Hand-over after the visit to the packing-trials company.

They run picking trials in their customers' plants and build their own rigs. They want a three-arm delta pick robot that hangs in its own free-standing frame, 30 a year. The control cabinet and the guarding are theirs.

**Work**
- 3 kg payload, gripper included. Their grippers fit ISO 9409-1-31.5-4-M5.
- Flat goods lie in trays on the surface the frame stands on. The tool flange must cover a circle of 700 mm through 200 mm of height, and come down to 50 mm or less above that surface.
- Shoulder speed 720°/s. The supply is 200 V three-phase, with 2,250 W of motor power in all.
- Goods placed within 0.5 mm either way.

**Moving and setting up**
- It goes through double doors and into a van in one piece: at most 1.4 m x 1.4 m, 1.5 m high and 150 kg.
- Floors are out by up to 10 mm across the frame.
- Cameras and guards go on the frame at different heights for every job, and nobody wants to drill on site.
- It is unplugged from the cabinet for every move, by people in a hurry. No plug may fit the wrong place.

**Safety and service**
- If the power fails, the load must stay up. One person must then be able to free the arms for service.
- A motor must be changed on site without taking the robot down from its frame.
- Indoor halls, 5 to 40 °C. Pipes overhead drip, and the machine is wiped with a damp cloth but never hosed.

**Money**
They can spend about €9,000 on parts and bought units for each robot, without the cabinet. They won't pay for large tooling at 30 a year.

**Design reasoning**

I plan for a circle of 800 mm and 250 mm of height, so that the 700 by 200 asked for never lies at the edge. With the flange 20 mm under the platform's balls, it then works from 20 to 270 mm above the floor.

**Reaching the floor without hitting the beams**

The shoulders sit 1,052 mm up and 190 mm from the robot's centre, and the platform's balls 60 mm from its own. With 930 mm rods, arms of 300 mm would have to swing from about −40° to 77°, which is nearly all that the bare joint gives. Arms of 500 mm raise the holding torque by a quarter and push the frame past 1,400 mm, too wide for the door. Arms of 400 mm swing from −30° to 68°. The farthest platform joint is 1,160 mm from its shoulder, against 1,331 mm with arm and rod stretched.

The posts stand 1,040 mm apart, so the top beams' inner faces are 520 mm from the frame's middle. An arm 30° up has its end 190 + 414.5 × cos 30° = 549 mm from the robot's centre, at the height of the beams. In the middle of the frame, the left elbow would hit. I hang the robot 50 mm to the right and 6 mm back, which brings that elbow's end to about 498 mm. The price is sideways swing: the platform now goes 450 mm from the robot's centre, and the rods lean asin(450/930) = 29°.

**Torque**

Payload, platform and rods weigh about 4.4 kg. If one arm carried all of it level, that is 43 N × 0.4 m = 17 N·m, and the arm itself adds less than 2. A 750 W servo gives 2.4 N·m rated and 7.2 peak at 3,000 rpm. A single 10:1 stage would leave 23 N·m, hardly more than the weight. Two planetary stages of 5:1 give exactly 720°/s, with 56 N·m rated and 169 peak at 94% efficiency. The reducer lasts at 130 N·m and bears 1.8 times that in short peaks.

Peak torque is 169/0.401 = 421 N at the elbow. With the rods 29° aside, some 233 N of side force acts 0.4 m out and tilts the output with 93 N·m. So I take a flange-output reducer on two 60 mm bore bearings, not one with a plain shaft. The hub is milled 6061. Seven M6 screws at about 9 kN hold 7 × 9,000 × 0.15 × 0.025 = 236 N·m by friction, and a dowel only clocks it.

Each motor has a spring-applied 3.2 N·m brake: 80 N·m at the arm against 19.

**Light arms, and open cups that stay on**

The arm is a 48 × 44 mm carbon tube. At the hub's mouth, both forces together bend it with 481 N × 338 mm = 163 N·m, or 51 MPa. Aluminium of the same size would be strong enough, but about 120 g heavier on each moving arm. The tube is bonded into a milled hub and elbow collar. Pins in notches at its ends keep the elbow's balls parallel to the shoulder. The rods are 14 × 11 mm carbon tubes; at 100 GPa they buckle near 1,300 N.

Common rod ends tilt about 13° aside, less than half of what I need. I use 16 mm hardened balls in open cups with acetal liners, and springs pull each pair of rods together. At 45° of swing, the socket's ramp runs parallel to the stud and still clears its cone by about 3 mm. The cups also come off by hand for cleaning.

Each spring is stretched 13.2 mm at 2.8 N/mm, about 37 N, and two act at each end of a pair. The liner stops 1 mm short of the ball's equator, a half-angle of 83°, so a cup holds 75 N × tan 83°, about 600 N, along its rod without friction. I estimate 500 N with the rod 29° aside, and 585 N asked by full peak torque on all drives at the edge of the work area. The controller must therefore limit acceleration there; the limit has to be worked out before release and given to the buyer, whose cabinet it is.

The platform is milled from 6061 plate: three 16 mm bars carry the studs, and a 40 mm boss has the ISO pattern.

**Base, housings and frame for thirty a year**

A base milled from solid starts as a block of over 100 kg, and a die-casting tool never pays back. I sand cast base and drive housings in A356. The base's walls flare 12°, which frees the pattern; walls are 7 mm and the floor 10. Only rim, pads and holes are machined. Each housing hangs under the base on four M8 screws and two dowels.

A welded steel frame needs a fixture, and drilling for every camera. Slotted 80 mm aluminium profile needs little more than a saw, and takes a nut at any height. Die-cast gussets join it, with steel angles across the lower corners.

The base hangs from two cross beams on four M12 bolts. At 80 N·m each pulls about 37 kN, which would crush a hollow beam. A 22 × 13 mm steel sleeve carries it through instead, at 150 MPa, and a screwed plate holds the beam.

**Plugs, drips and dropped loads**

The motors stay on the base, so no cable runs along an arm. Nine leads go through glands in the base's walls to a panel on top and the brake board under it. Two sockets of different sizes, one for power and brakes and one for encoders, keep plugs out of the wrong place. The lid is bedded on sealant, the panel lies on foam, and the floor has drains.

A button under the base frees all three brakes. With the mains out the cabinet may have nothing to feed it, so the button is live only on a service pack that comes with each robot: two sealed 12 V batteries in series, 2 Ah, behind a 2 A fuse. Half an hour at 3 × 0.4 = 1.2 A takes 0.6 Ah. The pack is recharged after each use, and every six months. The model that follows doesn't hold the pack or its plug, so both must be ordered and wired apart. With the cabinet switched off, the pack's plug takes the cabinet's place in the power socket. Someone must hold the load first, because all three arms let go together. So the same plug shorts each motor's windings, which lets the arms sink instead of drop; how fast, with 3 kg on, has to be tested.

Absolute encoders remember position, so I leave out three homing sensors. With the battery for their count of turns in the cabinet, each unplugging would lose the count. So a 3.6 V lithium cell hangs under the socket panel, spliced to the three encoder leads, and the cabinet needs none. It is changed with the drives' main supply off and the encoders' 5 V on, which keeps the count. A 50 mm gauge, kept on the lid, sets an arm level after a motor change, or if the cell has run flat.

**Putting it together and taking it apart**

The frame is built and squared first. Base, drives and wiring are finished on the bench, closed, and raised on a lift table. Arms, platform and rods follow, then the springs.

To change a motor, the arm is propped first, since its brake comes off with the motor. A key goes up through the housing's underside and a plugged hole in the adapter, and loosens the shaft clamp. Four screws free the motor, and the housing stays put. Changing a housing does mean lowering the head.

**Against the brief**

- Payload 3 kg: met by the drives at 19 of 56 N·m. Dynamic picking is to be tested with the acceleration limit set.
- Work area: met, 800 mm × 250 mm, flange down to 20 mm. A 100 mm gripper leaves 170 mm between floor and top. Rods pass the lower rails by an estimated 19 mm, to be tested.
- 720°/s, 200 V and 2,250 W: met, with 200 V motors, 3,000 rpm / 25 = 120 rpm and 3 × 750 W.
- Placing within 0.5 mm: missed after a motor change, and otherwise to be tested. Backlash of 3 arcmin is 0.35 mm at the elbow. What that becomes at the platform, with 0.06 mm of play in each ball joint, must first be worked out across the work area. Zeroing a new motor with the gauge can add 1 mm there, a miss until points are taught anew. To cure it, the zero pin and its pad must move farther from the axis; otherwise the buyer must be asked whether they will re-teach. A move calls for no gauge, since the encoders' battery travels in the base. Should it run flat, the gauge only has to find the right turn of the motor, 360°/25 = 14.4° of the arm; the encoder still knows its place within the turn, so the controller must keep the old zero.
- Gripper flange: met, four M5 on a 31.5 mm circle and a 20 mm bore.
- Size: met, 1,220 mm square over the foot pads against 1,400, and 1,347 mm high over the bolts against 1,500.
- Mass: not shown. 135 kg against 150 is a rough estimate, so the pieces must be added up before release.
- Floors out by 10 mm: met; each foot goes 14 mm in and more out.
- Cameras and guards without drilling: met by the slots, with nuts that swing in through the slot's mouth, since the finished frame closes the profiles' ends.
- Plugs: met by two sizes of socket, and the encoders keep their count while unplugged.
- Load held without power: met, 80 against 19 N·m.
- Arms freed by one person: not met yet. The button is meant to work with the mains in or out, but needs the service pack and its plug, which have still to be designed in. How fast the arms sink is to be tested.
- Motor change in the frame: met. The gauge touches only 31 mm from the axis, so 0.08 mm there is 0.15°, about 1 mm at the elbow; taught points need a check afterwards.
- Drips, wiping and 5 to 40 °C: to be tested.
- €9,000: not costed, so not shown; castings, machined parts and bought units need prices before release. Sand castings, sawn profile, standard reducers and the gauge in place of sensors serve it.

Three weak spots remain. The arms can't be freed if the service pack is flat or left behind. There are no hard stops, so the controller alone keeps arms and platform off frame and floor. And a side blow of about 75 N lifts a cup off its ball, while a blow along the rods may not, so the controller must watch for collisions to spare the reducers. All three stay open: the arms need hard stops and the platform a tether, and the buyer must be asked who keeps the pack charged and whether their controller can watch for collisions.

design.py (build123d, millimetres) builds the pieces and their assembly, and ends with product, the parts list, where each made piece names the folder of its shop programs. Its other words: bodies: what moves as one, the first standing still; joins: how the copies of a body hold; joints: a tree, each at 0 in the pose drawn; loops: pins that close a linkage; couples: gears, screws, belts and cables; springs: their two ends; cables: drawn only; order: each copy with the way it comes from, and how far; show: about six seconds of the product at work; yearly: how many are made in a year; spec: the ratings, loads, sizes and flows of such a product; drives: what moves each axis; tools: tool points with their payload; tolerances: datums, sizes and fits that matter, by piece. Part 1 of 3:

FILE: design.py
"""Three-arm delta pick robot in its frame of slotted aluminium profile."""
import functools
import math

from build123d import *


# ---- Frame: slot 8 profile on a 40 mm grid
PROFILE, GRID, RAIL_H = 80, 40, 40
SPAN = 1040  # between the posts
RAIL_TOP, BEAM_Z = 230, 1252  # top of the rails, underside of the beams
POST_Z = 80
POST_L = BEAM_Z + PROFILE - POST_Z
POST_AT = (SPAN + PROFILE) / 2
SLOT_W, SLOT_LIP, SLOT_ROOM, SLOT_SHOULDER, SLOT_FLOOR, SLOT_DEPTH = 8.2, 4.3, 20, 7, 9, 12.2
PROFILE_R, PROFILE_WALL, CORE_HOLE = 3, 2.8, 6.8
END_BREAK = 0.3  # the sawn edges of rails and beams are broken by so much
POST_SCREW, POST_THREAD = 8, 24
FOOT_PLATE_T, FOOT_STEM, FOOT_L, FOOT_D, FOOT_H = 16, 16, 100, 100, 22
FOOT_CBORE_D, FOOT_CBORE = 15, 5
GUSSET, GUSSET_T, GUSSET_WEB, GUSSET_SCREW = 78, 6, 3, 56
ANGLE_LEG, ANGLE_W, ANGLE_T, ANGLE_R = 56, 32, 5, 5
ANGLE_SLOT, ANGLE_SCREW = (28, 42), 40

# ---- Axes
CENTRE_X, CENTRE_Y, SHOULDER_Z = 50, 6, 1052  # the robot hangs off the frame's middle, so that its left and front elbows pass the top beams
AZIMUTHS = (176, 296, 56)
SHOULDER_R = 190
ARM, ELBOW_DROP = 400, 33  # the elbow's ball line, along and under the arm's tube
ROD = 930  # ball to ball
BALL_GAP, PLATFORM_R = 104, 60  # each ball joint swings 45 degrees to either side, and all round its stud
ARM_UP, ARM_DOWN = -40, 80  # what a shoulder can turn from level, clear of base and housing
WORK_D, WORK_Z = 800, (40, 290)  # where the controller keeps the platform's centre: a cylinder about the frame's middle
PLATFORM_AT = (1, -12, 200)  # where the platform rests
RATIO = 5  # each of the reducer's two stages

# ---- Base
BASE_Z = 80  # the housings' pads, above the shoulders
PAD_H, LID_T, LID_EDGE = 2, 4, 0.5
BASE_H = BEAM_Z - SHOULDER_Z - BASE_Z - LID_T
BASE_END, BASE_SIDE, BASE_SKEW = 275, 196, 89  # distances of the short and long faces; the angle between them
BASE_FLARE, BASE_CORNER, BASE_BLEND = 12, 14, 80
BASE_WALL, BASE_FLOOR, BASE_FILLET, BOSS_DRAFT = 7, 10, 3, 3
RIB_T, RIB_H, RIB_RING = 7, 28, 60
CROSS_Y, HANG_X, HANG_BOSS, HANG_THREAD = (-160, 230), ((-285, 285), (-75, 110)), 34, 32  # the bolts of each cross beam
LID_SCREWS, LID_INSET, LID_BOSS, LID_THREAD, LID_SINK = (-90, 90), 12, 18, 10, 9.2  # along each long face
HANG_BOLT, LID_SCREW, GLAND_THREAD, HOUSING_SCREW = 12, 4, 12, 8
# A base bolt, tightened to 80 N m, clamps plate, steel sleeve, lid and base; the plate is screwed to the hollow beam, which the bolt does not squeeze
SLEEVE_D, SLEEVE_BORE, SLEEVE_HOLE, HANGER, HANGER_T, HANGER_R = 22, 13, 22.5, 70, 5, 6
SPOT_D, SPOT_DEPTH = 15, 2
EARTH_AT, EARTH_PITCH, EARTH_BOSS, EARTH_THREAD = (0, 35), 18, 12, 13  # three screws on a boss under the hatch
LID_EARTH, PANEL_EARTH, FRAME_EARTH_X = (-145, 105), (-90, -20), (-160, -400)  # the frame's second terminal takes the site's fixed earth
EARTH_WASHER, EARTH_LUG = 0.5, 0.8
HATCH_AT, HATCH, HATCH_R = (0, 80), (210, 120), 10
GLAND_U, GLAND_Z, GLAND_PITCH = (-232, -207, -182), 100, 1.5  # power, brake and encoder lead, along the long wall over each motor
DRAIN_AT, DRAIN_D = (170, 20), 9  # one in each bay of the floor, from its arm's azimuth, and one in the middle
ZERO_PAD_D, GAUGE_THREAD, GAUGE_PARK = 24, 5, (-120, -70)  # a pad over each zero pin, and the gauge's place on the lid
GAUGE_D, GAUGE_TIP, GAUGE_THREAD_L, GAUGE_RELIEF = 12, (6, 10), 6, (3.8, 1.5)
PANEL, PANEL_T, PANEL_R, PANEL_SCREWS = (260, 170), 4, 8, (242, 152)
GASKET_T, GASKET_HOLE, SPACER_D, SPACER_T = 3, 7.7, 8, 2  # the gasket grips the spacers, which set its squeeze
# Rectangular sockets of sizes 16B and 10B, so that neither takes the other's plug: place, length of the flange, modules
POWER_SOCKET, ENCODER_SOCKET, SOCKET_Y = (-48, 113, 4), (58, 93, 3), 34
SOCKET_W, SOCKET_H, SOCKET_FLANGE, SOCKET_HOLES, SOCKET_CUT = 43.4, 29, 4, (10, 32), (31, 35)  # screws and cut-out: less than the length, and across
MODULE_W, MODULE_L, MODULE_UNDER, SOCKET_EARTH = 14.6, 34, 12, (19.5, 8)  # the earth pin stands beside the modules
BUTTON_AT, BUTTON_THREAD, BUTTON_PLAY, BUTTON_WELL = (-50, -150), 12, 0.3, (24, 5)  # sunk into the base's underside, within reach of one who holds an arm
BOARD, BOARD_T, BOARD_AT, BOARD_HOLES, BOARD_R = (100, 56), 1.6, (-10, -24), (88, 44), 3
BOARD_PLUGS = {"J1": (-26, -18), "J2": (-24, 18), "J3": (0, 18), "J4": (24, 18), "J5": (28, -18)}  # inlet, three brakes, button
STANDOFF_D, STANDOFF_L, BOARD_HOLE = 4.2, 10, 3.2
BATTERY, BATTERY_AT, BATTERY_EARS, BATTERY_HOLES, BATTERY_SCREW = (20, 58, 19), (74, -24), (40, 12, 4), 30, 3  # the encoders' cell, under the panel beside the board

# ---- Drive housing: z runs along the motor, from the reducer's side
HOUSING_AT = 61  # from the arm's middle plane
HOUSING_W, HOUSING_BOTTOM, HOUSING_L, HOUSING_R, HOUSING_EDGE = 152, 69, 113, 38, 6
RIM_W, RIM_H, RIM_L, RIM_R, RIM_Y, RIM_EDGE = 146, 140, 8, 36, 3, 1.5
POCKET_W, POCKET_H, POCKET_R = 126, 122, 27
HOUSING_WALL, POCKET_FILLET, TOP_STOCK = 15, 4, 4
DRAFT, POCKET_DRAFT, RIM_DRAFT = 1, 1.5, 3
HOUSING_SCREWS = [(x, z) for x in (-36, 36) for z in (27, 89)]
HOUSING_DOWELS, DOWEL_D, DOWEL_L, DOWEL_IN = [(-55, 58), (55, 58)], 6, 20, 10
DOWEL_TRAVEL = 1  # a second dowel stands in a slot, which only clocks
ACCESS_D, WALL_HOLES = 13, 22  # in the underside, for the key of the reducer's clamp; depth that takes a hole through a wall
RING_D, RING_T = 126, 3

# ---- Flange reducer, size 90: z from its output face
OUTPUT_AT = 30
OUTPUT_D, OUTPUT_PCD, OUTPUT_BORE = 63, 50, 31.5  # ISO 9409-1-50-7-M6
NOSE_D, NOSE_Z = 86, 6
FLANGE_D, FLANGE_PCD, FLANGE_T, FLANGE_SCREWS, FLANGE_SCREW = 118, 109, 6, 8, 5
FLANGE_Z = HOUSING_AT - RING_T - FLANGE_T - OUTPUT_AT
REDUCER_D, REDUCER_L = 95, 82
SUN_D, PLANET_D, PLANET_PIN = 18, 27, 12  # pitch circles of module 1
RING_GEAR, PLANET_R = SUN_D + 2 * PLANET_D, (SUN_D + PLANET_D) / 2
SLOW_STAGE, FAST_STAGE = (25, 14), (56.5, 9)  # start and face width
OUTPUT_BEARING, OUTPUT_BEARING_Z = (60, 78, 10), (13, 40)  # 71812
INPUT_BEARING, INPUT_BEARING_Z = (30, 47, 9), 68  # 6906
CLAMP_D, CLAMP_X, CLAMP_Z, SHAFT_ROOM = 40, 14.5, 92, 1.5  # SHAFT_ROOM stays under the end of the motor's shaft
ADAPTER_T, ADAPTER_BORE, ADAPTER_PCD, ADAPTER_SEAT, ADAPTER_R = 23, 44, 58, 10, 6
ADAPTER_CBORE, ADAPTER_RECESS, ACCESS_THREAD = 9.5, 3.5, 12
PLAY = 0.05  # between the running parts of motor and reducer

# ---- Servo motor, 80 mm flange: z from its flange face
MOTOR_AT = OUTPUT_AT + REDUCER_L + ADAPTER_T
MOTOR, MOTOR_PILOT, MOTOR_PCD, MOTOR_SCREW, MOTOR_FLANGE_T = 80, 70, 90, 6, 8
MOTOR_SHAFT, MOTOR_SHAFT_L, PILOT_L = 19, 35, 3
FRAME_END, BRAKE_END, MOTOR_L, COVER = 117, 157, 190, 75
FLUTE_AT, FLUTE_R = 34, 13
STATOR_D, GAP_D, STACK = 66, 39, (32, 102)
FRONT_BEARING, REAR_BEARING = (20, 47, 14), (15, 35, 11)  # 6204 and 6202
POWER_PLUG_AT, BRAKE_PLUG_AT, ENCODER_PLUG_AT = (4, 100), (8, 130), (6, 174)

# ---- Upper arm: x along the tube, y along the shoulder axis
HUB_D, HUB_W, HUB_BORE = 72, 66, 62
HUB_FLAT, HUB_FLAT_H = 42, 58
HUB_BOSS_D, HUB_BOSS_END, HUB_BLEND, HUB_CHAMFER, HUB_VENT, HUB_SCREW = 57, 62, 3, 1, 12, 6
# The hub's dowel slides into the flange's 6 H7 hole, so no press loads the reducer's bearings; the hub's blind slot shuts it in
HUB_DOWEL_L, HUB_SLOT_DEPTH = 16, 6.5
HUB_PAD_W, HUB_PAD_R, ZERO_PIN_AT, ZERO_PIN, ZERO_PIN_IN = 21, 11, (31, 24), (4, 8), 7
TUBE_D = 48
TUBE_WALL, TUBE_START, BOND, HUB_FLOOR = 2, 34, 0.1, 10  # BOND is the glue line
COLLAR_D, COLLAR_W, COLLAR_CHAMFER = 56, 23, 0.8
# The tube stops on the hub's floor and the collar's lip; pins in its notches, which lie in one plane, keep the balls' line parallel to the shoulder
LIP_D, LIP_T, NOTCH_PLAY, NOTCH_ROOM = 38, 3, 0.04, 1
HUB_KEY, HUB_KEY_AT, HUB_KEY_END, COLLAR_KEY, COLLAR_KEY_AT = (6, 60), 37.5, -29, (3, 8), 22.5
ARM_END = ARM + COLLAR_W / 2
TUBE_END = ARM_END - LIP_T
LUG_W, LUG_L, LUG_R, LUG_BLEND = 18, 54, 8, 10
CAP_T, CAP_R = 3, 2
CAP_PLUG, CAP_HOLLOW = 8, 32

# ---- Ball joints, rods and springs
BALL, NECK, STUD_D, STUD_FLATS, STUD_COLLAR = 16, 8, 16, 14, 5
STUD_CONE, NECK_FILLET = 16, 1.6
STUD_L = (BALL_GAP - LUG_L) / 2  # shoulder to the ball's centre
STUD_THREAD, STUD_THREAD_L, STUD_RELIEF, STUD_TAP = 8, 13, (6.2, 2.5), 16
LINER_MOUTH = 1  # the cup ends just short of the ball's equator: it stays seated through a stop on the brakes, and a blow from the side lifts it off against the springs
LINER_D, LINER_BACK, LINER_HOLE, LINER_LEAD = 18, 8.5, 7, (0.4, 1)
LINER_FIT, SEAT_CLOSURE, BALL_PLAY = 0.08, 0.1, 0.06  # the liner's grip in its socket, how far that closes its seat, and the play that is left
HEAD_D, HEAD_BACK, HEAD_BLEND = 21, 10, 12
SHANK_W, SHANK_T, RAMP_START, SHANK_END, SOCKET_EDGE = 14, 15, 14, 43, 1.5
ROD_D = 14
ROD_BORE, SPIGOT_L = 11, 24
ROD_OFFSET, RAMP = HEAD_BACK - SHANK_T / 2, LINER_MOUTH + SHANK_T - HEAD_BACK  # the ramp from cup to shank falls at 45 degrees
PIVOT_AT, PIVOT_D, HOOK_PIN_D = 34, 4, 3
PIVOT_HOLE, HOOK_PIN_HOLE = PIVOT_D + 0.1, HOOK_PIN_D - 0.1  # in the yoke: it swings on the one pin and grips the other
YOKE_W, YOKE_T, YOKE_L, YOKE_THROAT, YOKE_R, YOKE_PLAY = 24, 9, 28, 13, 4, 0.2
HOOK_PIN_AT, HOOK_SLOT_W, HOOK_SLOT_END = 23, 8, 17
YOKE_CORNER = 2.6  # left by the cutter
SPRING_D, SPRING_WIRE, SPRING_X = 7.5, 1.2, 5.5
SPRING_COILS, SPRING_FREE = 29, 49
SPRING_EYE = (HOOK_PIN_D + SPRING_WIRE) / 2  # from each end to the pin in its hook
SPRING_L = BALL_GAP - 2 * (HOOK_PIN_AT - SPRING_EYE)

# ---- Platform: z from the plane of its balls
BAR, BAR_EDGE, DECK_TOP, DECK_HOLE, DECK_HOLE_R = 16, 3, -2, 6, 43
DECK_CORNER, DECK_TAP, DECK_TAP_R, DECK_TAP_ANGLES = 4.5, 4, 28, (0, -30, -90, 45, 135, 180)
# Tool flange ISO 9409-1-31.5-4-M5
TOOL_D, TOOL_PCD, TOOL_BORE, TOOL_PIN, TOOL_SCREW, TOOL_Z, TOOL_THREAD, TOOL_CHAMFER = 40, 31.5, 20, 5, 5, -20, 8, 1.5

CLEAR = {3: 3.4, 4: 4.5, 5: 5.5, 6: 6.6, 8: 9, 12: 13.5}
PITCH, RUN_OUT = {3: 0.5, 4: 0.7, 5: 0.8, 6: 1, 8: 1.25, 12: 1.75, 16: 2}, 3  # a core hole goes so many pitches past its thread
CORE = {4: 3.3, 5: 4.2, 6: 5, 8: 6.8, 12: 10.2, 16: 14}
LEAD_IN, SMALL_LEAD = 0.5, 0.3  # at the mouth of a bore
SLIP, PRESS, LASER_PLAY = 0.02, 0.02, 0.4  # play of a pilot or dowel; grip of a pressed pin; play in a hole cut by laser
LOW = (Align.CENTER, Align.CENTER, Align.MIN)
HIGH = (Align.CENTER, Align.CENTER, Align.MAX)


def polar(radius, angle):
    return radius * math.cos(math.radians(angle)), radius * math.sin(math.radians(angle))


def corners_of(size):
    return [Pos(x * size[0] / 2, y * size[1] / 2) for x in (-1, 1) for y in (-1, 1)]


def turned(*points):
    """The half section through (radius, z) points, ready to revolve about Z."""
    with BuildSketch(Plane.XZ) as half:
        with BuildLine():
            Polyline(*points, close=True)
        make_face()
    return half.sketch


def bore(d, depth, lead=LEAD_IN):
    """A flat-bottomed hole that runs down from z = 0, with a lead-in at its mouth."""
    with BuildPart() as tool:
        revolve(turned((0, 0), (d / 2 + lead, 0), (d / 2, -lead), (d / 2, -depth), (0, -depth)), Axis.Z)
    return tool.part


def dowel_slot(depth):
    """A slot along x for a dowel, that runs down from z = 0, with a lead-in at its mouth."""
    with BuildPart() as tool:
        with BuildSketch():
            SlotCenterToCenter(DOWEL_TRAVEL, DOWEL_D + SLIP)
        extrude(amount=-depth)
        with BuildSketch():
            SlotCenterToCenter(DOWEL_TRAVEL, DOWEL_D + SLIP + 2 * LEAD_IN)
        extrude(amount=LEAD_IN, dir=(0, 0, -1), taper=45)
    return tool.part


def tapped(d, depth):
    """A blind thread that runs down from z = 0, with the core hole that goes on under it."""
    core, floor = CORE[d] / 2, -depth - RUN_OUT * PITCH[d]
    with BuildPart() as tool:
        revolve(turned((0, 0), (d / 2, 0), (d / 2, -depth), (core, -depth), (core, floor), (0, floor - 0.36 * core)), Axis.Z)
    return tool.part


# ======================================================================== frame
def slot_faces(height):
    """Where the slots open on a section PROFILE wide: y points out of each face."""
    across = [(k + 0.5) * GRID - height / 2 for k in range(height // GRID)]
    return [Rot(0, 0, a) * Pos(u, height / 2) for a in (0, 180) for u in (-GRID / 2, GRID / 2)] + [Rot(0, 0, a) * Pos(u, PROFILE / 2) for a in (90, 270) for u in across]


def profile_section(height):
    slot = [(SLOT_W / 2 + 0.6, 0), (SLOT_W / 2, -0.6), (SLOT_W / 2, -SLOT_LIP), (SLOT_ROOM / 2, -SLOT_LIP), (SLOT_ROOM / 2, -SLOT_SHOULDER), (SLOT_FLOOR / 2, -SLOT_DEPTH)]
    top, throat, core = height / 2, GRID / 2 - SLOT_ROOM / 2 - PROFILE_WALL, GRID / 2 - 7.2
    arm = [(throat, top - PROFILE_WALL), (throat, top - 8.2), (core, top - 13.8)]  # hollow between two slots
    quarter = arm + ([(core, 17), (17, core)] + [(y, x) for x, y in reversed(arm)] if height > GRID else [])
    half = quarter + [(x, -y) for x, y in reversed(quarter)]
    with BuildSketch() as section:
        RectangleRounded(PROFILE, height, PROFILE_R)
        with Locations(*slot_faces(height)):
            Polygon(*[(-x, y) for x, y in slot], *reversed(slot), align=None, mode=Mode.SUBTRACT)
        Polygon(*[(-x, y) for x, y in half], *reversed(half), align=None, mode=Mode.SUBTRACT)
        with GridLocations(GRID, GRID, 2, height // GRID):
            Circle(CORE_HOLE / 2, mode=Mode.SUBTRACT)
        with GridLocations(PROFILE - 10, height - 10, 2, 2):
            Rectangle(4.4, 4.4, mode=Mode.SUBTRACT)
    return section.sketch


def make_post():
    with BuildPart() as post:
        extrude(profile_section(PROFILE), POST_L)
        with GridLocations(GRID, GRID, 2, 2):
            Cylinder(POST_SCREW / 2, POST_THREAD, align=LOW, mode=Mode.SUBTRACT)
    return post.part


def make_rail():
    with BuildPart() as rail:
        extrude(profile_section(RAIL_H), SPAN / 2, both=True)
    return rail.part


def make_beam(bolts=()):
    with BuildPart() as beam:
        extrude(profile_section(PROFILE), SPAN / 2, both=True)
        for z in bolts:
            with Locations((0, 0, z)):
                Cylinder(SLEEVE_HOLE / 2, PROFILE, rotation=(90, 0, 0), mode=Mode.SUBTRACT)
    return beam.part


def make_front_cross_beam():
    return make_beam([CENTRE_X + x for x in HANG_X[0]])


def make_rear_cross_beam():
    return make_beam([CENTRE_X + x for x in HANG_X[1]])


def make_beam_sleeve():
    return make_tube(SLEEVE_D, SLEEVE_BORE, PROFILE)


def make_hanger_plate():
    with BuildPart() as plate:
        with BuildSketch():
            RectangleRounded(HANGER, HANGER, HANGER_R)
            Circle(CLEAR[HANG_BOLT] / 2, mode=Mode.SUBTRACT)
            with GridLocations(GRID, GRID, 2, 2):
                Circle(CLEAR[8] / 2, mode=Mode.SUBTRACT)
        extrude(amount=HANGER_T)
    return plate.part


def make_foot_plate():
    with BuildPart() as plate:
        with BuildSketch():
            RectangleRounded(PROFILE, PROFILE, PROFILE_R)
        extrude(amount=FOOT_PLATE_T)
        Hole(FOOT_STEM / 2)
        with Locations((0, 0, FOOT_PLATE_T)), GridLocations(GRID, GRID, 2, 2):
            CounterBoreHole(CLEAR[POST_SCREW] / 2, FOOT_CBORE_D / 2, FOOT_CBORE)
    return plate.part


def make_foot_pad():
    with BuildPart() as pad:
        revolve(turned((0, 0), (FOOT_D / 2, 0), (FOOT_D / 2, 8), (FOOT_D / 2 - 3, 11), (18, FOOT_H), (FOOT_STEM / 2, FOOT_H), (FOOT_STEM / 2, 8), (0, 8)), Axis.Z)
        with PolarLocations(36, 2):
            Hole(5)
    return pad.part


def make_foot_stem():
    with BuildPart() as stem:
        Cylinder(FOOT_STEM / 2, FOOT_L, align=LOW)
        with BuildSketch(Plane.XY.offset(FOOT_H - 8)):
            RegularPolygon(11, 6, major_radius=False)
        extrude(amount=10)
    return stem.part


def make_post_cap():  # with four barbed pegs
    r = CORE_HOLE / 2 + 0.02
    barbs = [p for z in (-1, -4, -7) for p in ((r - 0.4, z), (r, z), (r, z - 1.5), (r - 0.4, z - 2.8))]
    with BuildPart() as peg:
        revolve(turned((0, 0), (r - 0.4, 0), *barbs, (0, barbs[-1][1])), Axis.Z)
    with BuildPart() as cap:
        with BuildSketch():
            RectangleRounded(PROFILE, PROFILE, PROFILE_R)
        extrude(amount=4)
        with GridLocations(GRID, GRID, 2, 2):
            add(peg.part)
    return cap.part


def make_gusset():
    with BuildPart() as gusset:
        with BuildSketch(Plane.XZ):
            Polygon((0, 0), (GUSSET, 0), (GUSSET, GUSSET_T), (GUSSET_T, GUSSET), (0, GUSSET), align=None)
        extrude(amount=GUSSET / 2, both=True)
        with Locations((GUSSET_T, 0, GUSSET_T)):
            Box(GUSSET, GUSSET - 2 * GUSSET_WEB, GUSSET, align=(Align.MIN, Align.CENTER, Align.MIN), mode=Mode.SUBTRACT)
        for leg in (Plane.XY, Plane((GUSSET_T, 0, 0), (0, 0, 1), (-1, 0, 0))):
            with BuildSketch(leg), Locations(*[(40, y) for y in (-GRID / 2, GRID / 2)]):
                SlotCenterToCenter(2 * (GUSSET_SCREW - 40), 8.5)
            extrude(amount=GUSSET_T, mode=Mode.SUBTRACT)
    return gusset.part


def make_corner_angle():
    with BuildPart() as angle:
        with BuildSketch(Plane.XZ) as side:
            Polygon((0, 0), (ANGLE_LEG, 0), (ANGLE_LEG, ANGLE_T), (ANGLE_T, ANGLE_T), (ANGLE_T, ANGLE_LEG), (0, ANGLE_LEG), align=None)
            fillet(side.vertices().sort_by_distance((0, 0, 0))[1], ANGLE_R)
            fillet(side.vertices().sort_by_distance((0, 0, 0))[0], ANGLE_R + ANGLE_T)
        extrude(amount=ANGLE_W / 2, both=True)
        for leg in (Plane.XY, Plane((ANGLE_T, 0, 0), (0, 0, 1), (-1, 0, 0))):
            with BuildSketch(leg), Locations((sum(ANGLE_SLOT) / 2, 0)):
                SlotCenterToCenter(ANGLE_SLOT[1] - ANGLE_SLOT[0], CLEAR[8])
            extrude(amount=ANGLE_T, mode=Mode.SUBTRACT)
    return angle.part


def make_slot_nut():  # z = 0 is the profile's face
    with BuildPart() as nut:
        with BuildSketch(Plane.YZ):
            Polygon((-8, -SLOT_LIP), (-8, -8), (-5.2, -11), (5.2, -11), (8, -8), (8, -SLOT_LIP), align=None)
        extrude(amount=10, both=True)
        Hole(4)
    return nut.part


# ======================================================================== base
FLARE = math.tan(math.radians(BASE_FLARE))
BASE_TOP = FLARE * (BASE_H - PAD_H)  # how far the rim stands outside the floor


def base_outline(grow):
    """Three short faces over the housings and three long ones between them, moved out by grow."""
    end, side = BASE_END + grow, BASE_SIDE + grow
    meet = lambda a: (end, (side - end * math.cos(math.radians(a))) / math.sin(math.radians(a)))
    blends, corners = [[Vector(meet(a)).rotate(Axis.Z, z) for z in sorted(AZIMUTHS)] for a in (BASE_SKEW - 120, BASE_SKEW)]
    with BuildSketch() as outline:
        Polygon(*[p for pair in zip(blends, corners) for p in pair], align=None)
        for points, radius in ((blends, BASE_BLEND), (corners, BASE_CORNER)):
            fillet([outline.vertices().sort_by_distance(p)[0] for p in points], radius + grow)
    return outline.sketch


def tub(wall, bottom, top=BASE_H):
    """The flared body, wall inside the base's skin."""
    with BuildPart() as body:
        loft([Pos(0, 0, z) * base_outline(FLARE * (z - PAD_H) - wall) for z in (bottom, top)], ruled=True)
    return body.part


def on_pads(points):
    """Points (x, z) of a housing's top face, under the base."""
    return [tuple(Vector(SHOULDER_R - x, HOUSING_AT + z).rotate(Axis.Z, a))[:2] for a in AZIMUTHS for x, z in points]


HANG_POINTS = [(x, y) for y, row in zip(CROSS_Y, HANG_X) for x in row]
LID_POINTS = [tuple(Vector(BASE_SIDE + BASE_TOP - LID_INSET, u).rotate(Axis.Z, a + BASE_SKEW))[:2] for a in AZIMUTHS for u in LID_SCREWS]
GLAND_SEATS = [Rot(0, 0, a + BASE_SKEW) * Pos(BASE_SIDE + FLARE * (GLAND_Z - PAD_H), u, GLAND_Z) * Rot(0, 90 + BASE_FLARE, 0) for a in AZIMUTHS for u in GLAND_U]
ZERO_POINTS, DRAIN_POINTS = [[tuple(Vector(p).rotate(Axis.Z, a))[:2] for a in AZIMUTHS] for p in ((SHOULDER_R + ZERO_PIN_AT[0], ZERO_PIN_AT[1]), DRAIN_AT)]
PANEL_POINTS = [(x * PANEL_SCREWS[0] / 2, y * PANEL_SCREWS[1] / 2) for x in (-1, 0, 1) for y in (-1, 0, 1) if x or y]
GAUGE_L = BASE_Z - (HUB_FLAT_H / 2 + ZERO_PIN[1] - ZERO_PIN_IN)  # from a pad down to the zero pin of a level arm
PAD, PAD_MIDDLES = (HOUSING_W - 10, HOUSING_L - 16), on_pads([(0, HOUSING_DOWELS[0][1])])
FLOOR_TOP = PAD_H + BASE_FLOOR
EARTH_POINTS, EARTH_Z = [(EARTH_AT[0] + k * EARTH_PITCH, EARTH_AT[1]) for k in (-1, 0, 1)], FLOOR_TOP + EARTH_BOSS - SPOT_DEPTH


def base_ribs(top):
    """The floor with all that stands on it: bosses that grow out of the wall, ribs, and the earth screws' boss."""
    rim, corner, floor = base_outline(BASE_TOP).wire(), HANG_BOSS / 2 + BOSS_DRAFT, Plane.XY.offset(FLOOR_TOP)
    with BuildPart() as ribs:
        Cylinder(2 * BASE_END, FLOOR_TOP, align=LOW)
        with BuildSketch(floor):
            for points, d in ((HANG_POINTS[2:], HANG_BOSS), (LID_POINTS, LID_BOSS)):
                for boss in map(Vector, points):
                    SlotCenterPoint(rim.closest_points(boss)[0], boss, d + 2 * BOSS_DRAFT)
            with Locations(*[Pos(x, y) * Rot(0, 0, a) * Pos(corner, corner) for (x, y), a in zip(HANG_POINTS[:2], AZIMUTHS)]):
                RectangleRounded(4 * corner, 4 * corner, corner)
        extrude(amount=top - FLOOR_TOP, taper=math.degrees(math.atan2(BOSS_DRAFT, BASE_H - FLOOR_TOP)))
        with BuildSketch(floor), PolarLocations(RIB_RING + (BASE_SIDE + RIB_T) / 2, 3, AZIMUTHS[0] + BASE_SKEW):
            Rectangle(BASE_SIDE, RIB_T)
        extrude(amount=RIB_H, taper=2)
        revolve(floor * turned((RIB_RING, 0), (RIB_RING + RIB_T, 0), (RIB_RING + RIB_T - 1, RIB_H), (RIB_RING + 1, RIB_H)), Axis.Z)
        with BuildSketch(floor), Locations(EARTH_AT):
            SlotCenterToCenter(2 * EARTH_PITCH, LID_BOSS + 2 * BOSS_DRAFT)
        extrude(amount=EARTH_BOSS, taper=5)
        fillet([e for e in ribs.edges().filter_by_position(Axis.Z, FLOOR_TOP - 0.1, FLOOR_TOP + 0.1) if e.length < 4 * BASE_END], BASE_FILLET)
    return ribs.part


def base_room(top):
    with BuildPart() as room:
        add(tub(BASE_WALL, FLOOR_TOP, top))
        fillet(room.edges().group_by(Axis.Z)[0], 2 * BASE_FILLET)
        add(base_ribs(top), mode=Mode.SUBTRACT)
    return room.part


def base_block(stock=0):
    """The outside of the casting, with stock on its pads and rim."""
    with BuildPart() as block:
        add(tub(0, PAD_H, BASE_H + stock))
        with BuildSketch(Plane.XY.offset(PAD_H)):
            with Locations(*[Rot(0, 0, a) * Pos(SHOULDER_R, HOUSING_AT + HOUSING_DOWELS[0][1]) for a in AZIMUTHS]):
                RectangleRounded(*PAD, 14)
            with Locations(*ZERO_POINTS):
                Circle(ZERO_PAD_D / 2)
        extrude(amount=PAD_H + stock, dir=(0, 0, -1), taper=45)
    return block.part


def make_base():
    with BuildPart() as base:
        add(base_block())
        add(base_room(BASE_H), mode=Mode.SUBTRACT)
        with Locations(*[(x, y, FLOOR_TOP) for x, y in on_pads(HOUSING_SCREWS)]):
            Cylinder(SPOT_D / 2, 2 * SPOT_DEPTH, mode=Mode.SUBTRACT)
            Cylinder(CLEAR[HOUSING_SCREW] / 2, FLOOR_TOP, align=HIGH, mode=Mode.SUBTRACT)
        with Locations(*[(x, y, EARTH_Z) for x, y in EARTH_POINTS]):
            Cylinder(SPOT_D / 2, SPOT_DEPTH, align=LOW, mode=Mode.SUBTRACT)
        for dowel, tool in zip(HOUSING_DOWELS, (bore(DOWEL_D + SLIP, FLOOR_TOP), dowel_slot(FLOOR_TOP))):
            with Locations(*[Pos(x, y) * Rot(180, 0, -a) for (x, y), a in zip(on_pads([dowel]), AZIMUTHS)]):
                add(tool, mode=Mode.SUBTRACT)
        for points, d in ((ZERO_POINTS, GAUGE_THREAD), ([(0, 0), *DRAIN_POINTS], DRAIN_D), ([BUTTON_AT], BUTTON_THREAD + BUTTON_PLAY)):
            with Locations(*points):
                Cylinder(d / 2, FLOOR_TOP + BASE_FILLET, align=LOW, mode=Mode.SUBTRACT)
        with Locations(BUTTON_AT):
            Cylinder(BUTTON_WELL[0] / 2, PAD_H + BUTTON_WELL[1], align=LOW, mode=Mode.SUBTRACT)
        with Locations(*GLAND_SEATS):
            Cylinder(GLAND_THREAD / 2, 2 * BASE_WALL, mode=Mode.SUBTRACT)
        for points, z, thread in ((HANG_POINTS, BASE_H, tapped(HANG_BOLT, HANG_THREAD)), (LID_POINTS, BASE_H, tapped(LID_SCREW, LID_THREAD)), (EARTH_POINTS, EARTH_Z, tapped(LID_SCREW, EARTH_THREAD))):
            with Locations(*[(x, y, z) for x, y in points]):
                add(thread, mode=Mode.SUBTRACT)
    return base.part


def make_lid():  # bedded on the rim with sealant, and bare under the sleeves; wires, board and earth screws are reached through its hatch
    with BuildPart() as lid:
        with BuildSketch():
            add(base_outline(BASE_TOP))
            with Locations(HATCH_AT):
                RectangleRounded(*HATCH, HATCH_R, mode=Mode.SUBTRACT)
                with Locations(*PANEL_POINTS):
                    Circle(LID_SCREW / 2, mode=Mode.SUBTRACT)
            with Locations(*HANG_POINTS):
                Circle(CLEAR[HANG_BOLT] / 2, mode=Mode.SUBTRACT)
            with Locations(GAUGE_PARK):
                Circle(GAUGE_THREAD / 2, mode=Mode.SUBTRACT)
            with Locations(LID_EARTH):
                Circle(CLEAR[LID_SCREW] / 2, mode=Mode.SUBTRACT)
        extrude(amount=LID_T)
        under, top = lid.faces().filter_by(Axis.Z).sort_by(Axis.Z)
        hatch = [face.inner_wires().sort_by(SortBy.LENGTH)[-1] for face in (under, top)]
        chamfer([e for wire in (top.outer_wire(), *hatch) for e in wire.edges()], LID_EDGE)
        with Locations(*[(x, y, LID_T) for x, y in LID_POINTS]):
            CounterSinkHole(CLEAR[LID_SCREW] / 2, LID_SINK / 2, counter_sink_angle=90)
    return lid.part


def socket_screws(length):
    return corners_of((length - SOCKET_HOLES[0], SOCKET_HOLES[1]))


SOCKET_SCREWS = [Pos(x, SOCKET_Y) * c for x, length, _ in (POWER_SOCKET, ENCODER_SOCKET) for c in socket_screws(length)]


def make_socket_panel():
    with BuildPart() as panel:
        with BuildSketch():
            RectangleRounded(*PANEL, PANEL_R)
            with Locations(*PANEL_POINTS, PANEL_EARTH):
                Circle(CLEAR[LID_SCREW] / 2, mode=Mode.SUBTRACT)
            for x, length, _ in (POWER_SOCKET, ENCODER_SOCKET):
                with Locations((x, SOCKET_Y)):
                    RectangleRounded(length - SOCKET_CUT[0], SOCKET_CUT[1], 2, mode=Mode.SUBTRACT)
            with Locations(*SOCKET_SCREWS):
                Circle(LID_SCREW / 2, mode=Mode.SUBTRACT)
            with Locations(BOARD_AT), GridLocations(*BOARD_HOLES, 2, 2):
                Circle(STANDOFF_D / 2, mode=Mode.SUBTRACT)
            with Locations(BATTERY_AT), GridLocations(BATTERY_HOLES, 0, 2, 1):
                Circle(BATTERY_SCREW / 2, mode=Mode.SUBTRACT)
        extrude(amount=PANEL_T)
    return panel.part


def make_panel_gasket():  # closed-cell EPDM, as thick as it is before the panel squeezes it
    with BuildPart() as gasket:
        with BuildSketch():
            RectangleRounded(*PANEL, PANEL_R)
            RectangleRounded(*HATCH, HATCH_R, mode=Mode.SUBTRACT)
            with Locations(*PANEL_POINTS):
                Circle(GASKET_HOLE / 2, mode=Mode.SUBTRACT)
        extrude(amount=GASKET_T)
    return gasket.part


def make_zero_gauge():  # screwed up against a zero pad, it touches the hub's pin when the arm is level
    (tip, tip_l), (relief, relief_l), r = GAUGE_TIP, GAUGE_RELIEF, GAUGE_THREAD / 2
    with BuildPart() as gauge:
        revolve(turned((0, -GAUGE_THREAD_L), (r - LEAD_IN, -GAUGE_THREAD_L), (r, LEAD_IN - GAUGE_THREAD_L), (r, -relief_l), (relief / 2, -relief_l), (relief / 2, 0), (GAUGE_D / 2, 0),
                       (GAUGE_D / 2, GAUGE_L - tip_l), (tip / 2, GAUGE_L - tip_l + (GAUGE_D - tip) / 2), (tip / 2, GAUGE_L), (0, GAUGE_L)), Axis.Z)
    return gauge.part


def make_brake_board():
    with BuildPart() as board:
        with BuildSketch():
            RectangleRounded(*BOARD, BOARD_R)
            with GridLocations(*BOARD_HOLES, 2, 2):
                Circle(BOARD_HOLE / 2, mode=Mode.SUBTRACT)
        extrude(amount=BOARD_T)
    return board.part


def make_encoder_battery():  # a closed holder with an ear on either side; z runs down from the panel
    width, depth, thick = BATTERY_EARS
    with BuildPart() as battery:
        with BuildSketch():
            RectangleRounded(width, depth, 3)
            with GridLocations(BATTERY_HOLES, 0, 2, 1):
                Circle(CLEAR[BATTERY_SCREW] / 2, mode=Mode.SUBTRACT)
        extrude(amount=thick)
        Box(*BATTERY, align=LOW)
        chamfer(battery.edges().group_by(Axis.Z)[-1], 1)
    return battery.part


def make_panel_socket(length, modules):
    with BuildPart() as socket:
        with BuildSketch():
            RectangleRounded(length, SOCKET_W, 4)
            with Locations(*socket_screws(length)):
                Circle(CLEAR[LID_SCREW] / 2, mode=Mode.SUBTRACT)
        extrude(amount=SOCKET_FLANGE)
        with BuildSketch():
            RectangleRounded(length - 2 * SOCKET_HOLES[0], SOCKET_W, 4)
        extrude(amount=SOCKET_H)
        with BuildSketch(Plane.XY.offset(SOCKET_H)):
            RectangleRounded(length - SOCKET_CUT[0] + 4, SOCKET_CUT[1] + 2, 2)
        extrude(amount=-12, mode=Mode.SUBTRACT)
        with BuildSketch(Plane.XY.offset(-MODULE_UNDER)):
            with GridLocations(MODULE_W, 0, modules, 1):
                Rectangle(MODULE_W - 0.6, MODULE_L)
            with Locations((SOCKET_EARTH[0] - length / 2, SOCKET_EARTH[1])):
                Circle(2.5)
        extrude(amount=MODULE_UNDER + SOCKET_H - 4)
    return socket.part


def make_gland():
    with BuildPart() as gland:
        revolve(turned((3.3, -8), (6, -8), (6, 5.5), (8.4, 5.5), (8.4, 16), (7.9, 17.2), (6, 22), (3.3, 22)), Axis.Z)
        with BuildSketch():
            RegularPolygon(7.5, 6, major_radius=False)
            Circle(3.3, mode=Mode.SUBTRACT)
        extrude(amount=3.5)
    return gland.part


def make_button():
    with BuildPart() as button:
        revolve(turned((0, -18), (BUTTON_THREAD / 2, -18), (BUTTON_THREAD / 2, 0), (7.5, 0), (7.5, 2), (4.5, 2), (4.5, 4), (0, 4)), Axis.Z)
        with Locations((0, 0, -18)), GridLocations(5, 1, 2, 1):
            Box(0.6, 2.8, 6, align=HIGH)
    return button.part


# ======================================================================== drive
def housing_block():
    """The outside of a housing as cast, before its top is cut. It parts at the foot of its rim."""
    with BuildPart() as block:
        with BuildSketch(Plane.XY.offset(HOUSING_L)) as outline:
            with Locations((0, -HOUSING_BOTTOM)):
                Rectangle(HOUSING_W, HOUSING_BOTTOM + BASE_Z + TOP_STOCK, align=(Align.CENTER, Align.MIN))
            fillet(outline.vertices().group_by(Axis.Y)[0], HOUSING_R)
        extrude(amount=HOUSING_L, dir=(0, 0, -1), taper=DRAFT)
        fillet([e for e in block.faces().sort_by(Axis.Z)[0].edges() if e.center().Y < BASE_Z - 1], HOUSING_EDGE)
        with BuildSketch(Plane.XY.offset(HOUSING_L)), Locations((0, RIM_Y)):
            RectangleRounded(RIM_W, RIM_H, RIM_R)
        extrude(amount=RIM_L, taper=RIM_DRAFT)
        fillet(block.edges().group_by(Axis.Z)[-1], RIM_EDGE)
    return block.part


def housing_pocket():
    with BuildPart() as pocket:
        with BuildSketch(Plane.XY.offset(HOUSING_L + RIM_L)), Locations((0, RIM_Y)):
            RectangleRounded(POCKET_W, POCKET_H, POCKET_R)
        extrude(amount=HOUSING_L + RIM_L - HOUSING_WALL, dir=(0, 0, -1), taper=POCKET_DRAFT)
        fillet(pocket.edges().group_by(Axis.Z)[0], POCKET_FILLET)
    return pocket.part


ACCESS_AT = Pos(-CLAMP_X, -HOUSING_BOTTOM, OUTPUT_AT + CLAMP_Z - HOUSING_AT) * Rot(90, 0, 0)


def make_drive_housing():
    top = Plane((0, BASE_Z, 0), (1, 0, 0), (0, 1, 0))
    with BuildPart() as housing:
        add(housing_block())
        add(housing_pocket(), mode=Mode.SUBTRACT)
        split(bisect_by=top, keep=Keep.BOTTOM)
        with Locations(Rot(180, 0, 0)):
            add(bore(REDUCER_D + SLIP, HOUSING_WALL + 1), mode=Mode.SUBTRACT)
        with PolarLocations(FLANGE_PCD / 2, FLANGE_SCREWS):
            Cylinder(FLANGE_SCREW / 2, HOUSING_WALL + POCKET_FILLET, align=LOW, mode=Mode.SUBTRACT)
        for points, tool in ((HOUSING_SCREWS, bore(HOUSING_SCREW, WALL_HOLES, 0.1)), (HOUSING_DOWELS, bore(DOWEL_D - PRESS, DOWEL_IN))):
            with Locations(*[top.location * Pos(x, -z) for x, z in points]):
                add(tool, mode=Mode.SUBTRACT)
        with Locations(ACCESS_AT):
            Cylinder(ACCESS_D / 2, WALL_HOLES, align=HIGH, mode=Mode.SUBTRACT)
    return housing.part


def make_spacer_ring():
    with BuildPart() as ring:
        with BuildSketch():
            Circle(RING_D / 2)
            Circle((REDUCER_D + LASER_PLAY) / 2, mode=Mode.SUBTRACT)
            with PolarLocations(FLANGE_PCD / 2, FLANGE_SCREWS):
                Circle(CLEAR[FLANGE_SCREW] / 2, mode=Mode.SUBTRACT)
        extrude(amount=RING_T)
    return ring.part


def make_motor_adapter():
    with BuildPart() as adapter:
        with BuildSketch():
            RectangleRounded(MOTOR, MOTOR, ADAPTER_R)
        extrude(amount=ADAPTER_T)
        with Locations(Rot(180, 0, 0)):
            add(bore(ADAPTER_BORE + SLIP, ADAPTER_T), mode=Mode.SUBTRACT)
        with Locations((0, 0, ADAPTER_T)):
            add(bore(MOTOR_PILOT + SLIP, ADAPTER_RECESS), mode=Mode.SUBTRACT)
            with PolarLocations(ADAPTER_PCD / 2, 4):
                CounterBoreHole(CLEAR[FLANGE_SCREW] / 2, ADAPTER_CBORE / 2, ADAPTER_T - ADAPTER_SEAT)
            with PolarLocations(MOTOR_PCD / 2, 4, 45):
                Hole(MOTOR_SCREW / 2)
        with Locations((CLAMP_X, 0, CLAMP_Z - REDUCER_L)):
            Cylinder(ACCESS_THREAD / 2, MOTOR, rotation=(-90, 0, 0), align=LOW, mode=Mode.SUBTRACT)
    return adapter.part


def make_bearing(inner, outer, width):
    """Two rings with the row of balls between them"""
    ring = (outer - inner) / 8
    with BuildPart() as bearing:
        with BuildSketch(Plane.XZ):
            for r in (inner / 2 + PLAY, outer / 2 - ring):
                with Locations((r, 0)):
                    Rectangle(ring - PLAY * (r < outer / 2 - ring), width, align=(Align.MIN, Align.MIN))
            with Locations(((inner + outer) / 4, width / 2)):
                Circle(1.25 * ring)
        revolve(axis=Axis.Z)
    return bearing.part


def make_seal(inner, outer, width):
    """A shaft seal, its lip drawn as it stands before the shaft spreads it."""
    r, lip = inner / 2, 0.11 * (outer - inner) / 2
    with BuildPart() as seal:
        revolve(turned((r + 1, 0), (outer / 2, 0), (outer / 2, width), (outer / 2 - 1.2, width), (outer / 2 - 1.2, 1.2), (r + 2, 1.2), (r + 1.5, width - 1), (r - lip, width - 1.5)), Axis.Z)
    return seal.part


def make_reducer_case():
    seat, gear, rear = OUTPUT_BEARING[1] / 2, RING_GEAR / 2 + PLAY, INPUT_BEARING[1] / 2
    front, back = OUTPUT_BEARING_Z
    with BuildPart() as case:
        revolve(turned((seat, NOSE_Z), (NOSE_D / 2 - 1, NOSE_Z), (NOSE_D / 2, NOSE_Z + 1), (NOSE_D / 2, FLANGE_Z), (FLANGE_D / 2 - 0.5, FLANGE_Z), (FLANGE_D / 2, FLANGE_Z + 0.5),
                       (FLANGE_D / 2, FLANGE_Z + FLANGE_T), (REDUCER_D / 2, FLANGE_Z + FLANGE_T), (REDUCER_D / 2, 48), (REDUCER_D / 2 - 1, 49), (REDUCER_D / 2 - 1, REDUCER_L - 1),
                       (REDUCER_D / 2 - 2, REDUCER_L), (ADAPTER_BORE / 2, REDUCER_L), (ADAPTER_BORE / 2, REDUCER_L + 2), (20, REDUCER_L + 2), (20, INPUT_BEARING_Z + INPUT_BEARING[2]),
                       (rear, INPUT_BEARING_Z + INPUT_BEARING[2]), (rear, INPUT_BEARING_Z - 1), (gear, INPUT_BEARING_Z - 1), (gear, back + 12), (seat, back + 12), (seat, back),
                       (gear, back), (gear, front + 10), (seat, front + 10)), Axis.Z)
        with PolarLocations(FLANGE_PCD / 2, FLANGE_SCREWS):
            Hole(CLEAR[5] / 2)
        with Locations((0, 0, REDUCER_L)), PolarLocations(ADAPTER_PCD / 2, 4):
            Cylinder(2.5, 12, align=HIGH, mode=Mode.SUBTRACT)
    return case.part


HUB_SCREW_POINTS = [polar(OUTPUT_PCD / 2, 45 * k) for k in range(1, 8)]  # the eighth place takes the dowel


def make_reducer_output():
    """The output flange, which is also the cage of the slow planets."""
    start, width = SLOW_STAGE
    with BuildPart() as output:
        revolve(turned((0, 6), (OUTPUT_BORE / 2, 6), (OUTPUT_BORE / 2, 0), (OUTPUT_D / 2 - 0.5, 0), (OUTPUT_D / 2, 0.5), (OUTPUT_D / 2, OUTPUT_BEARING_Z[0] - PLAY),
                       (OUTPUT_BEARING[0] / 2, OUTPUT_BEARING_Z[0] - PLAY), (OUTPUT_BEARING[0] / 2, 50 + PLAY), (OUTPUT_D / 2, 50 + PLAY), (OUTPUT_D / 2, 51), (SUN_D / 2 + PLAY, 51),
                       (SUN_D / 2 + PLAY, start - 0.5), (0, start - 0.5)), Axis.Z)
        with BuildSketch(Plane.XY.offset(start - 0.2)), PolarLocations(PLANET_R, 3):
            Circle(PLANET_D / 2 + 1.5)
            Circle(PLANET_PIN / 2, mode=Mode.SUBTRACT)
        extrude(amount=width + 0.4, mode=Mode.SUBTRACT)
        with Locations(*HUB_SCREW_POINTS):
            Cylinder(3, 13, align=LOW, mode=Mode.SUBTRACT)
        with Locations(Pos(OUTPUT_PCD / 2, 0) * Rot(180, 0, 0)):
            add(bore(DOWEL_D + SLIP, DOWEL_IN, SMALL_LEAD), mode=Mode.SUBTRACT)
    return output.part


def make_planet(width):
    with BuildPart() as planet:
        Cylinder(PLANET_D / 2 - PLAY, width, align=LOW)
        Hole(PLANET_PIN / 2 + PLAY)
    return planet.part


def make_reducer_carrier():
    """The carrier of the fast planets, with the sun of the slow stage."""
    start, width = FAST_STAGE
    with BuildPart() as carrier:
        revolve(turned((0, SLOW_STAGE[0] - 0.3), (SUN_D / 2, SLOW_STAGE[0] - 0.3), (SUN_D / 2, 51.1), (31, 51.1), (31, start - 0.2), (0, start - 0.2)), Axis.Z)
        with Locations((0, 0, start - 0.2)), PolarLocations(PLANET_R, 3):
            Cylinder(PLANET_PIN / 2, width + 0.4, align=LOW)
            with Locations((0, 0, width + 0.4)):
                Cylinder(PLANET_PIN / 2 + 1.5, 1.2, align=LOW)
    return carrier.part


def make_reducer_input():
    """The fast sun and the slit hub that grips the motor's shaft."""
    start, end, r = FAST_STAGE[0], CLAMP_Z + 7, INPUT_BEARING[0] / 2
    floor = REDUCER_L + ADAPTER_T - MOTOR_SHAFT_L - SHAFT_ROOM
    with BuildPart() as hub:
        revolve(turned((0, start), (SUN_D / 2, start), (SUN_D / 2, INPUT_BEARING_Z - 1), (r + 1.5, INPUT_BEARING_Z - 1), (r + 1.5, INPUT_BEARING_Z - PLAY), (r, INPUT_BEARING_Z - PLAY), (r, CLAMP_Z - 7),
                       (CLAMP_D / 2, CLAMP_Z - 7), (CLAMP_D / 2, end), (MOTOR_SHAFT / 2 + 0.5, end), (MOTOR_SHAFT / 2, end - 0.5), (MOTOR_SHAFT / 2, floor), (0, floor)), Axis.Z)
        with Locations((CLAMP_D / 2, 0, CLAMP_Z)):
            Box(CLAMP_D, 1.5, 16, mode=Mode.SUBTRACT)
        with Locations(Pos(CLAMP_X, 3.5, CLAMP_Z) * Rot(-90, 0, 0)):
            Cylinder(4.6, CLAMP_D, align=LOW, mode=Mode.SUBTRACT)
            Cylinder(CLEAR[5] / 2, 3.5, align=HIGH, mode=Mode.SUBTRACT)
            Cylinder(2.5, CLAMP_D, align=HIGH, mode=Mode.SUBTRACT)
    return hub.part


def motor_section(size):
    """A square with a flute at each corner, where the flange's screws pass."""
    with BuildSketch() as section:
        Rectangle(size, size)
        with GridLocations(2 * FLUTE_AT, 2 * FLUTE_AT, 2, 2):
            Circle(FLUTE_R, mode=Mode.SUBTRACT)
        chamfer(section.vertices(), 1.2)
    return section.sketch


def make_motor_frame():
    with BuildPart() as frame:
        with BuildSketch():
            RectangleRounded(MOTOR, MOTOR, ADAPTER_R)
        extrude(amount=MOTOR_FLANGE_T)
        with PolarLocations(MOTOR_PCD / 2, 4, 45):
            Hole(CLEAR[6] / 2)
        extrude(motor_section(MOTOR), FRAME_END)
        chamfer(frame.edges().group_by(Axis.Z)[-1], 0.5)
        Cylinder(MOTOR_PILOT / 2, PILOT_L, align=HIGH)
        revolve(turned((0, -PILOT_L), (11, -PILOT_L), (11, 3), (FRONT_BEARING[1] / 2, 3), (FRONT_BEARING[1] / 2, 20), (STATOR_D / 2, 20), (STATOR_D / 2, FRAME_END), (0, FRAME_END)), Axis.Z, mode=Mode.SUBTRACT)
    return frame.part


def make_motor_stator():  # twelve slots, with the end turns of the winding
    start, end = STACK
    with BuildPart() as stator:
        with BuildSketch(Plane.XY.offset(start)):
            Circle(STATOR_D / 2)
            Circle(GAP_D / 2 + 0.4, mode=Mode.SUBTRACT)
            with PolarLocations(GAP_D / 2, 12):
                Rectangle(5, 2, mode=Mode.SUBTRACT)
        extrude(amount=end - start)
        for z, way in ((start, -1), (end, 1)):
            revolve(turned((22.5, z), (31, z), (31, z + 6 * way), (29, z + 9 * way), (24.5, z + 9 * way), (22.5, z + 6 * way)), Axis.Z)
    return stator.part


def make_motor_rotor():  # shaft, magnets, brake disc and code disc
    start, end = STACK
    steps = [(MOTOR_SHAFT, -MOTOR_SHAFT_L + 0.5, 0), (FRONT_BEARING[0], 0, 17 + PLAY), (25, 17 + PLAY, start), (GAP_D, start, end), (20, end, FRAME_END + 1 - PLAY),
             (REAR_BEARING[0], FRAME_END + 1 - PLAY, 148), (54, 148, 151), (9, 151, 170), (34, 170, 171)]
    with BuildPart() as rotor:
        revolve(turned((0, -MOTOR_SHAFT_L), (MOTOR_SHAFT / 2 - 0.5, -MOTOR_SHAFT_L), *[(d / 2, z) for d, z0, z1 in steps for z in (z0, z1)], (0, steps[-1][2])), Axis.Z)
    return rotor.part

def make_motor_rear_shield():
    with BuildPart() as shield:
        extrude(Pos(0, 0, FRAME_END) * motor_section(MOTOR), BRAKE_END - FRAME_END)
        chamfer(shield.edges().group_by(Axis.Z)[0] + shield.edges().group_by(Axis.Z)[-1], 0.5)
        seat = FRAME_END + 1 + REAR_BEARING[2]
        revolve(turned((0, FRAME_END), (REAR_BEARING[1] / 2, FRAME_END), (REAR_BEARING[1] / 2, seat), (14, seat), (14, seat + 2), (32, seat + 2), (32, BRAKE_END - 2), (6, BRAKE_END - 2), (6, BRAKE_END), (0, BRAKE_END)), Axis.Z, mode=Mode.SUBTRACT)
    return shield.part


def make_motor_brake():  # coil, armature and the plate behind the disc
    with BuildPart() as brake:
        revolve(turned((10, 131), (31, 131), (31, 154), (12, 154), (12, 151.2), (28, 151.2), (28, 147.8), (12, 147.8), (12, 145), (25, 145), (25, 144), (10, 144)), Axis.Z)
    return brake.part


def make_motor_encoder():  # body and reading board
    with BuildPart() as encoder:
        revolve(turned((5.5, BRAKE_END), (22, BRAKE_END), (22, 174), (24, 174), (24, 175.6), (0, 175.6), (0, 174), (19, 174), (19, 168), (5.5, 168)), Axis.Z)
        with Locations((11, 0, 174)):
            Box(7, 7, 2.4, align=HIGH)
        with Locations((-6, 0, 175.6)):
            Box(12, 12, 1.5, align=LOW)
    return encoder.part


def make_motor_cover():
    with BuildPart() as cover:
        extrude(Pos(0, 0, BRAKE_END) * motor_section(COVER), MOTOR_L - BRAKE_END)
        chamfer(cover.edges().group_by(Axis.Z)[-1], 0.6)
        with Locations((0, 0, BRAKE_END)):
            Cylinder(31, MOTOR_L - BRAKE_END - 3, align=LOW, mode=Mode.SUBTRACT)
        with BuildSketch(Plane.XY.offset(MOTOR_L)), Locations((32.5, 17), (-32.5, -17), (17, -32.5), (-17, 32.5)):
            Circle(3)
            Circle(2.3, mode=Mode.SUBTRACT)
            RegularPolygon(1.2, 6)
        extrude(amount=-2, mode=Mode.SUBTRACT)
    return cover.part


def make_plug(length, width, height, cable):
    """A flat plug on the motor, held by two screws; its cable leaves along +x."""
    with BuildPart() as plug:
        Box(length, width, height, align=LOW)
        chamfer(plug.edges().group_by(Axis.Z)[-1] + plug.edges().filter_by(Axis.Z), 1.5)
        with Locations(Pos(length / 2, 0, height / 2) * Rot(0, 90, 0)):
            Cone(cable / 2 + 2.5, cable / 2 + 1.2, 10, align=LOW)
        with Locations((length / 2 - 4, width / 2 - 4, height), (4 - length / 2, 4 - width / 2, height)):
            Cylinder(1.8, 1, align=LOW)
    return plug.part


# ======================================================================== arm
def make_shoulder_hub():
    along = Plane.YZ
    inner = Plane((0, HUB_W / 2, 0), (1, 0, 0), (0, 1, 0)).location
    floor = OUTPUT_AT - HUB_FLOOR
    corner = Vector(HUB_FLAT, HUB_FLAT_H / 2)
    touch = Vector(polar(HUB_D / 2, math.degrees(math.atan2(corner.Y, corner.X) + math.acos(HUB_D / 2 / corner.length))))
    with BuildPart() as boss:  # its blend runs out at the edges of the flat
        Cylinder(HUB_BOSS_D / 2 + 2 * HUB_BLEND, HUB_BLEND, align=HIGH)
        Cylinder(HUB_BOSS_D / 2, HUB_BOSS_END - HUB_FLAT, align=LOW)
        fillet(boss.edges().filter_by(GeomType.CIRCLE).group_by(Axis.Z)[1].sort_by(SortBy.RADIUS)[0], HUB_BLEND)
        chamfer(boss.edges().group_by(Axis.Z)[-1], HUB_CHAMFER)
        Box(HUB_W, HUB_FLAT_H, HUB_BOSS_END, align=LOW, mode=Mode.INTERSECT)
    with BuildPart() as hub:
        with BuildSketch(Plane.XZ):
            Circle(HUB_D / 2)
            Polygon((touch.X, -touch.Y), (corner.X, -corner.Y), corner, touch, align=None)
        extrude(amount=HUB_W / 2, both=True)
        with Locations(along.offset(HUB_FLAT).location):
            add(boss.part)
        with BuildSketch(Plane.XZ.offset(-HUB_W / 2)) as notch:  # zeroing pad
            with Locations((0, corner.Y)):
                Rectangle(HUB_FLAT + 1, 10, align=(Align.MIN, Align.MIN))
            Circle(HUB_D / 2, mode=Mode.SUBTRACT)
            fillet(notch.vertices().group_by(Axis.Y)[0].sort_by(Axis.X)[0], HUB_PAD_R)
        extrude(amount=HUB_PAD_W, mode=Mode.SUBTRACT)
        with Locations(along.offset(HUB_BOSS_END).location):
            add(bore(TUBE_D + 2 * BOND, HUB_BOSS_END - TUBE_START), mode=Mode.SUBTRACT)
            Hole(HUB_VENT / 2)
        with Locations(Pos(0, -HUB_W / 2) * Rot(90, 0, 0)):
            add(bore(HUB_BORE, HUB_W / 2 + floor), mode=Mode.SUBTRACT)
        with Locations(inner):
            add(bore(OUTPUT_D + SLIP, HUB_W / 2 - OUTPUT_AT), mode=Mode.SUBTRACT)
            with Locations(*[(-x, y) for x, y in HUB_SCREW_POINTS]):
                Cylinder(CLEAR[HUB_SCREW] / 2, HUB_W / 2 - floor, align=HIGH, mode=Mode.SUBTRACT)
            with Locations((-OUTPUT_PCD / 2, 0, OUTPUT_AT - HUB_W / 2)):
                add(dowel_slot(HUB_SLOT_DEPTH), mode=Mode.SUBTRACT)
            with Locations((HUB_KEY_AT, 0)):
                add(bore(HUB_KEY[0] - PRESS, HUB_W / 2 - HUB_KEY_END, SMALL_LEAD), mode=Mode.SUBTRACT)
        with Locations((*ZERO_PIN_AT, corner.Y)):
            add(bore(ZERO_PIN[0] - PRESS, ZERO_PIN_IN, SMALL_LEAD), mode=Mode.SUBTRACT)
    return hub.part


def make_tube(outer, inner, length):
    with BuildPart() as tube:
        Cylinder(outer / 2, length, align=LOW)
        Hole(inner / 2)
    return tube.part


def make_arm_tube():
    """z runs from the hub's floor; the notches at both ends lie along x."""
    length = TUBE_END - TUBE_START
    with BuildPart() as tube:
        add(make_tube(TUBE_D, TUBE_D - 2 * TUBE_WALL, length))
        for z, pin, depth in ((0, HUB_KEY[0], HUB_KEY_AT + HUB_KEY[0] / 2 - TUBE_START), (length, COLLAR_KEY[0], COLLAR_KEY[1] - LIP_T)):
            with Locations((0, 0, z)):
                Box(2 * TUBE_D, pin + NOTCH_PLAY, 2 * (depth + NOTCH_ROOM), mode=Mode.SUBTRACT)
    return tube.part


def collar_outline():
    with BuildSketch() as outline:
        Circle(COLLAR_D / 2)
        with Locations((0, -ELBOW_DROP - LUG_W / 2)):
            Rectangle(LUG_L, ELBOW_DROP + LUG_W / 2, align=(Align.CENTER, Align.MIN))
        fillet([v for v in outline.vertices() if -ELBOW_DROP < v.Y < -1], LUG_BLEND)
    return outline.sketch


COLLAR_SEATS = [Rot(0, a, 0) * Pos(0, -ELBOW_DROP, LUG_L / 2) for a in (90, -90)]
COLLAR_KEYS = [Pos(x, 0, COLLAR_W / 2) for x in (-COLLAR_KEY_AT, COLLAR_KEY_AT)]


def make_elbow_collar():
    """z runs along the tube, toward the lip; the lug hangs toward -y."""
    with BuildPart() as collar:
        extrude(collar_outline(), LUG_W / 2, both=True)
        fillet(collar.edges().filter_by(Axis.X).group_by(Axis.Y)[0], LUG_R)
        Cylinder(COLLAR_D / 2, COLLAR_W)
        chamfer(collar.edges().group_by(Axis.Z)[0], COLLAR_CHAMFER)
        for way, d, depth in ((0, LIP_D, LIP_T), (180, TUBE_D + 2 * BOND, COLLAR_W - LIP_T)):
            with Locations(Rot(0, way, 0) * Pos(0, 0, COLLAR_W / 2)):
                add(bore(d, depth), mode=Mode.SUBTRACT)
        with Locations(*COLLAR_KEYS):
            add(bore(COLLAR_KEY[0] - PRESS, LIP_T, SMALL_LEAD), mode=Mode.SUBTRACT)
        with Locations(*COLLAR_SEATS):
            add(tapped(STUD_THREAD, STUD_TAP), mode=Mode.SUBTRACT)
    return collar.part


CAP_PLUG_D = LIP_D - 2 * BOND


def make_end_cap():
    plug = CAP_PLUG_D / 2
    with BuildPart() as cap:
        revolve(turned((0, 0), (CAP_HOLLOW / 2, 0), (CAP_HOLLOW / 2, -CAP_PLUG), (plug - LEAD_IN, -CAP_PLUG), (plug, 2 * LEAD_IN - CAP_PLUG), (plug, 0), (COLLAR_D / 2, 0), (COLLAR_D / 2, CAP_T), (0, CAP_T)), Axis.Z)
        fillet(cap.edges().group_by(Axis.Z)[-1], CAP_R)
    return cap.part
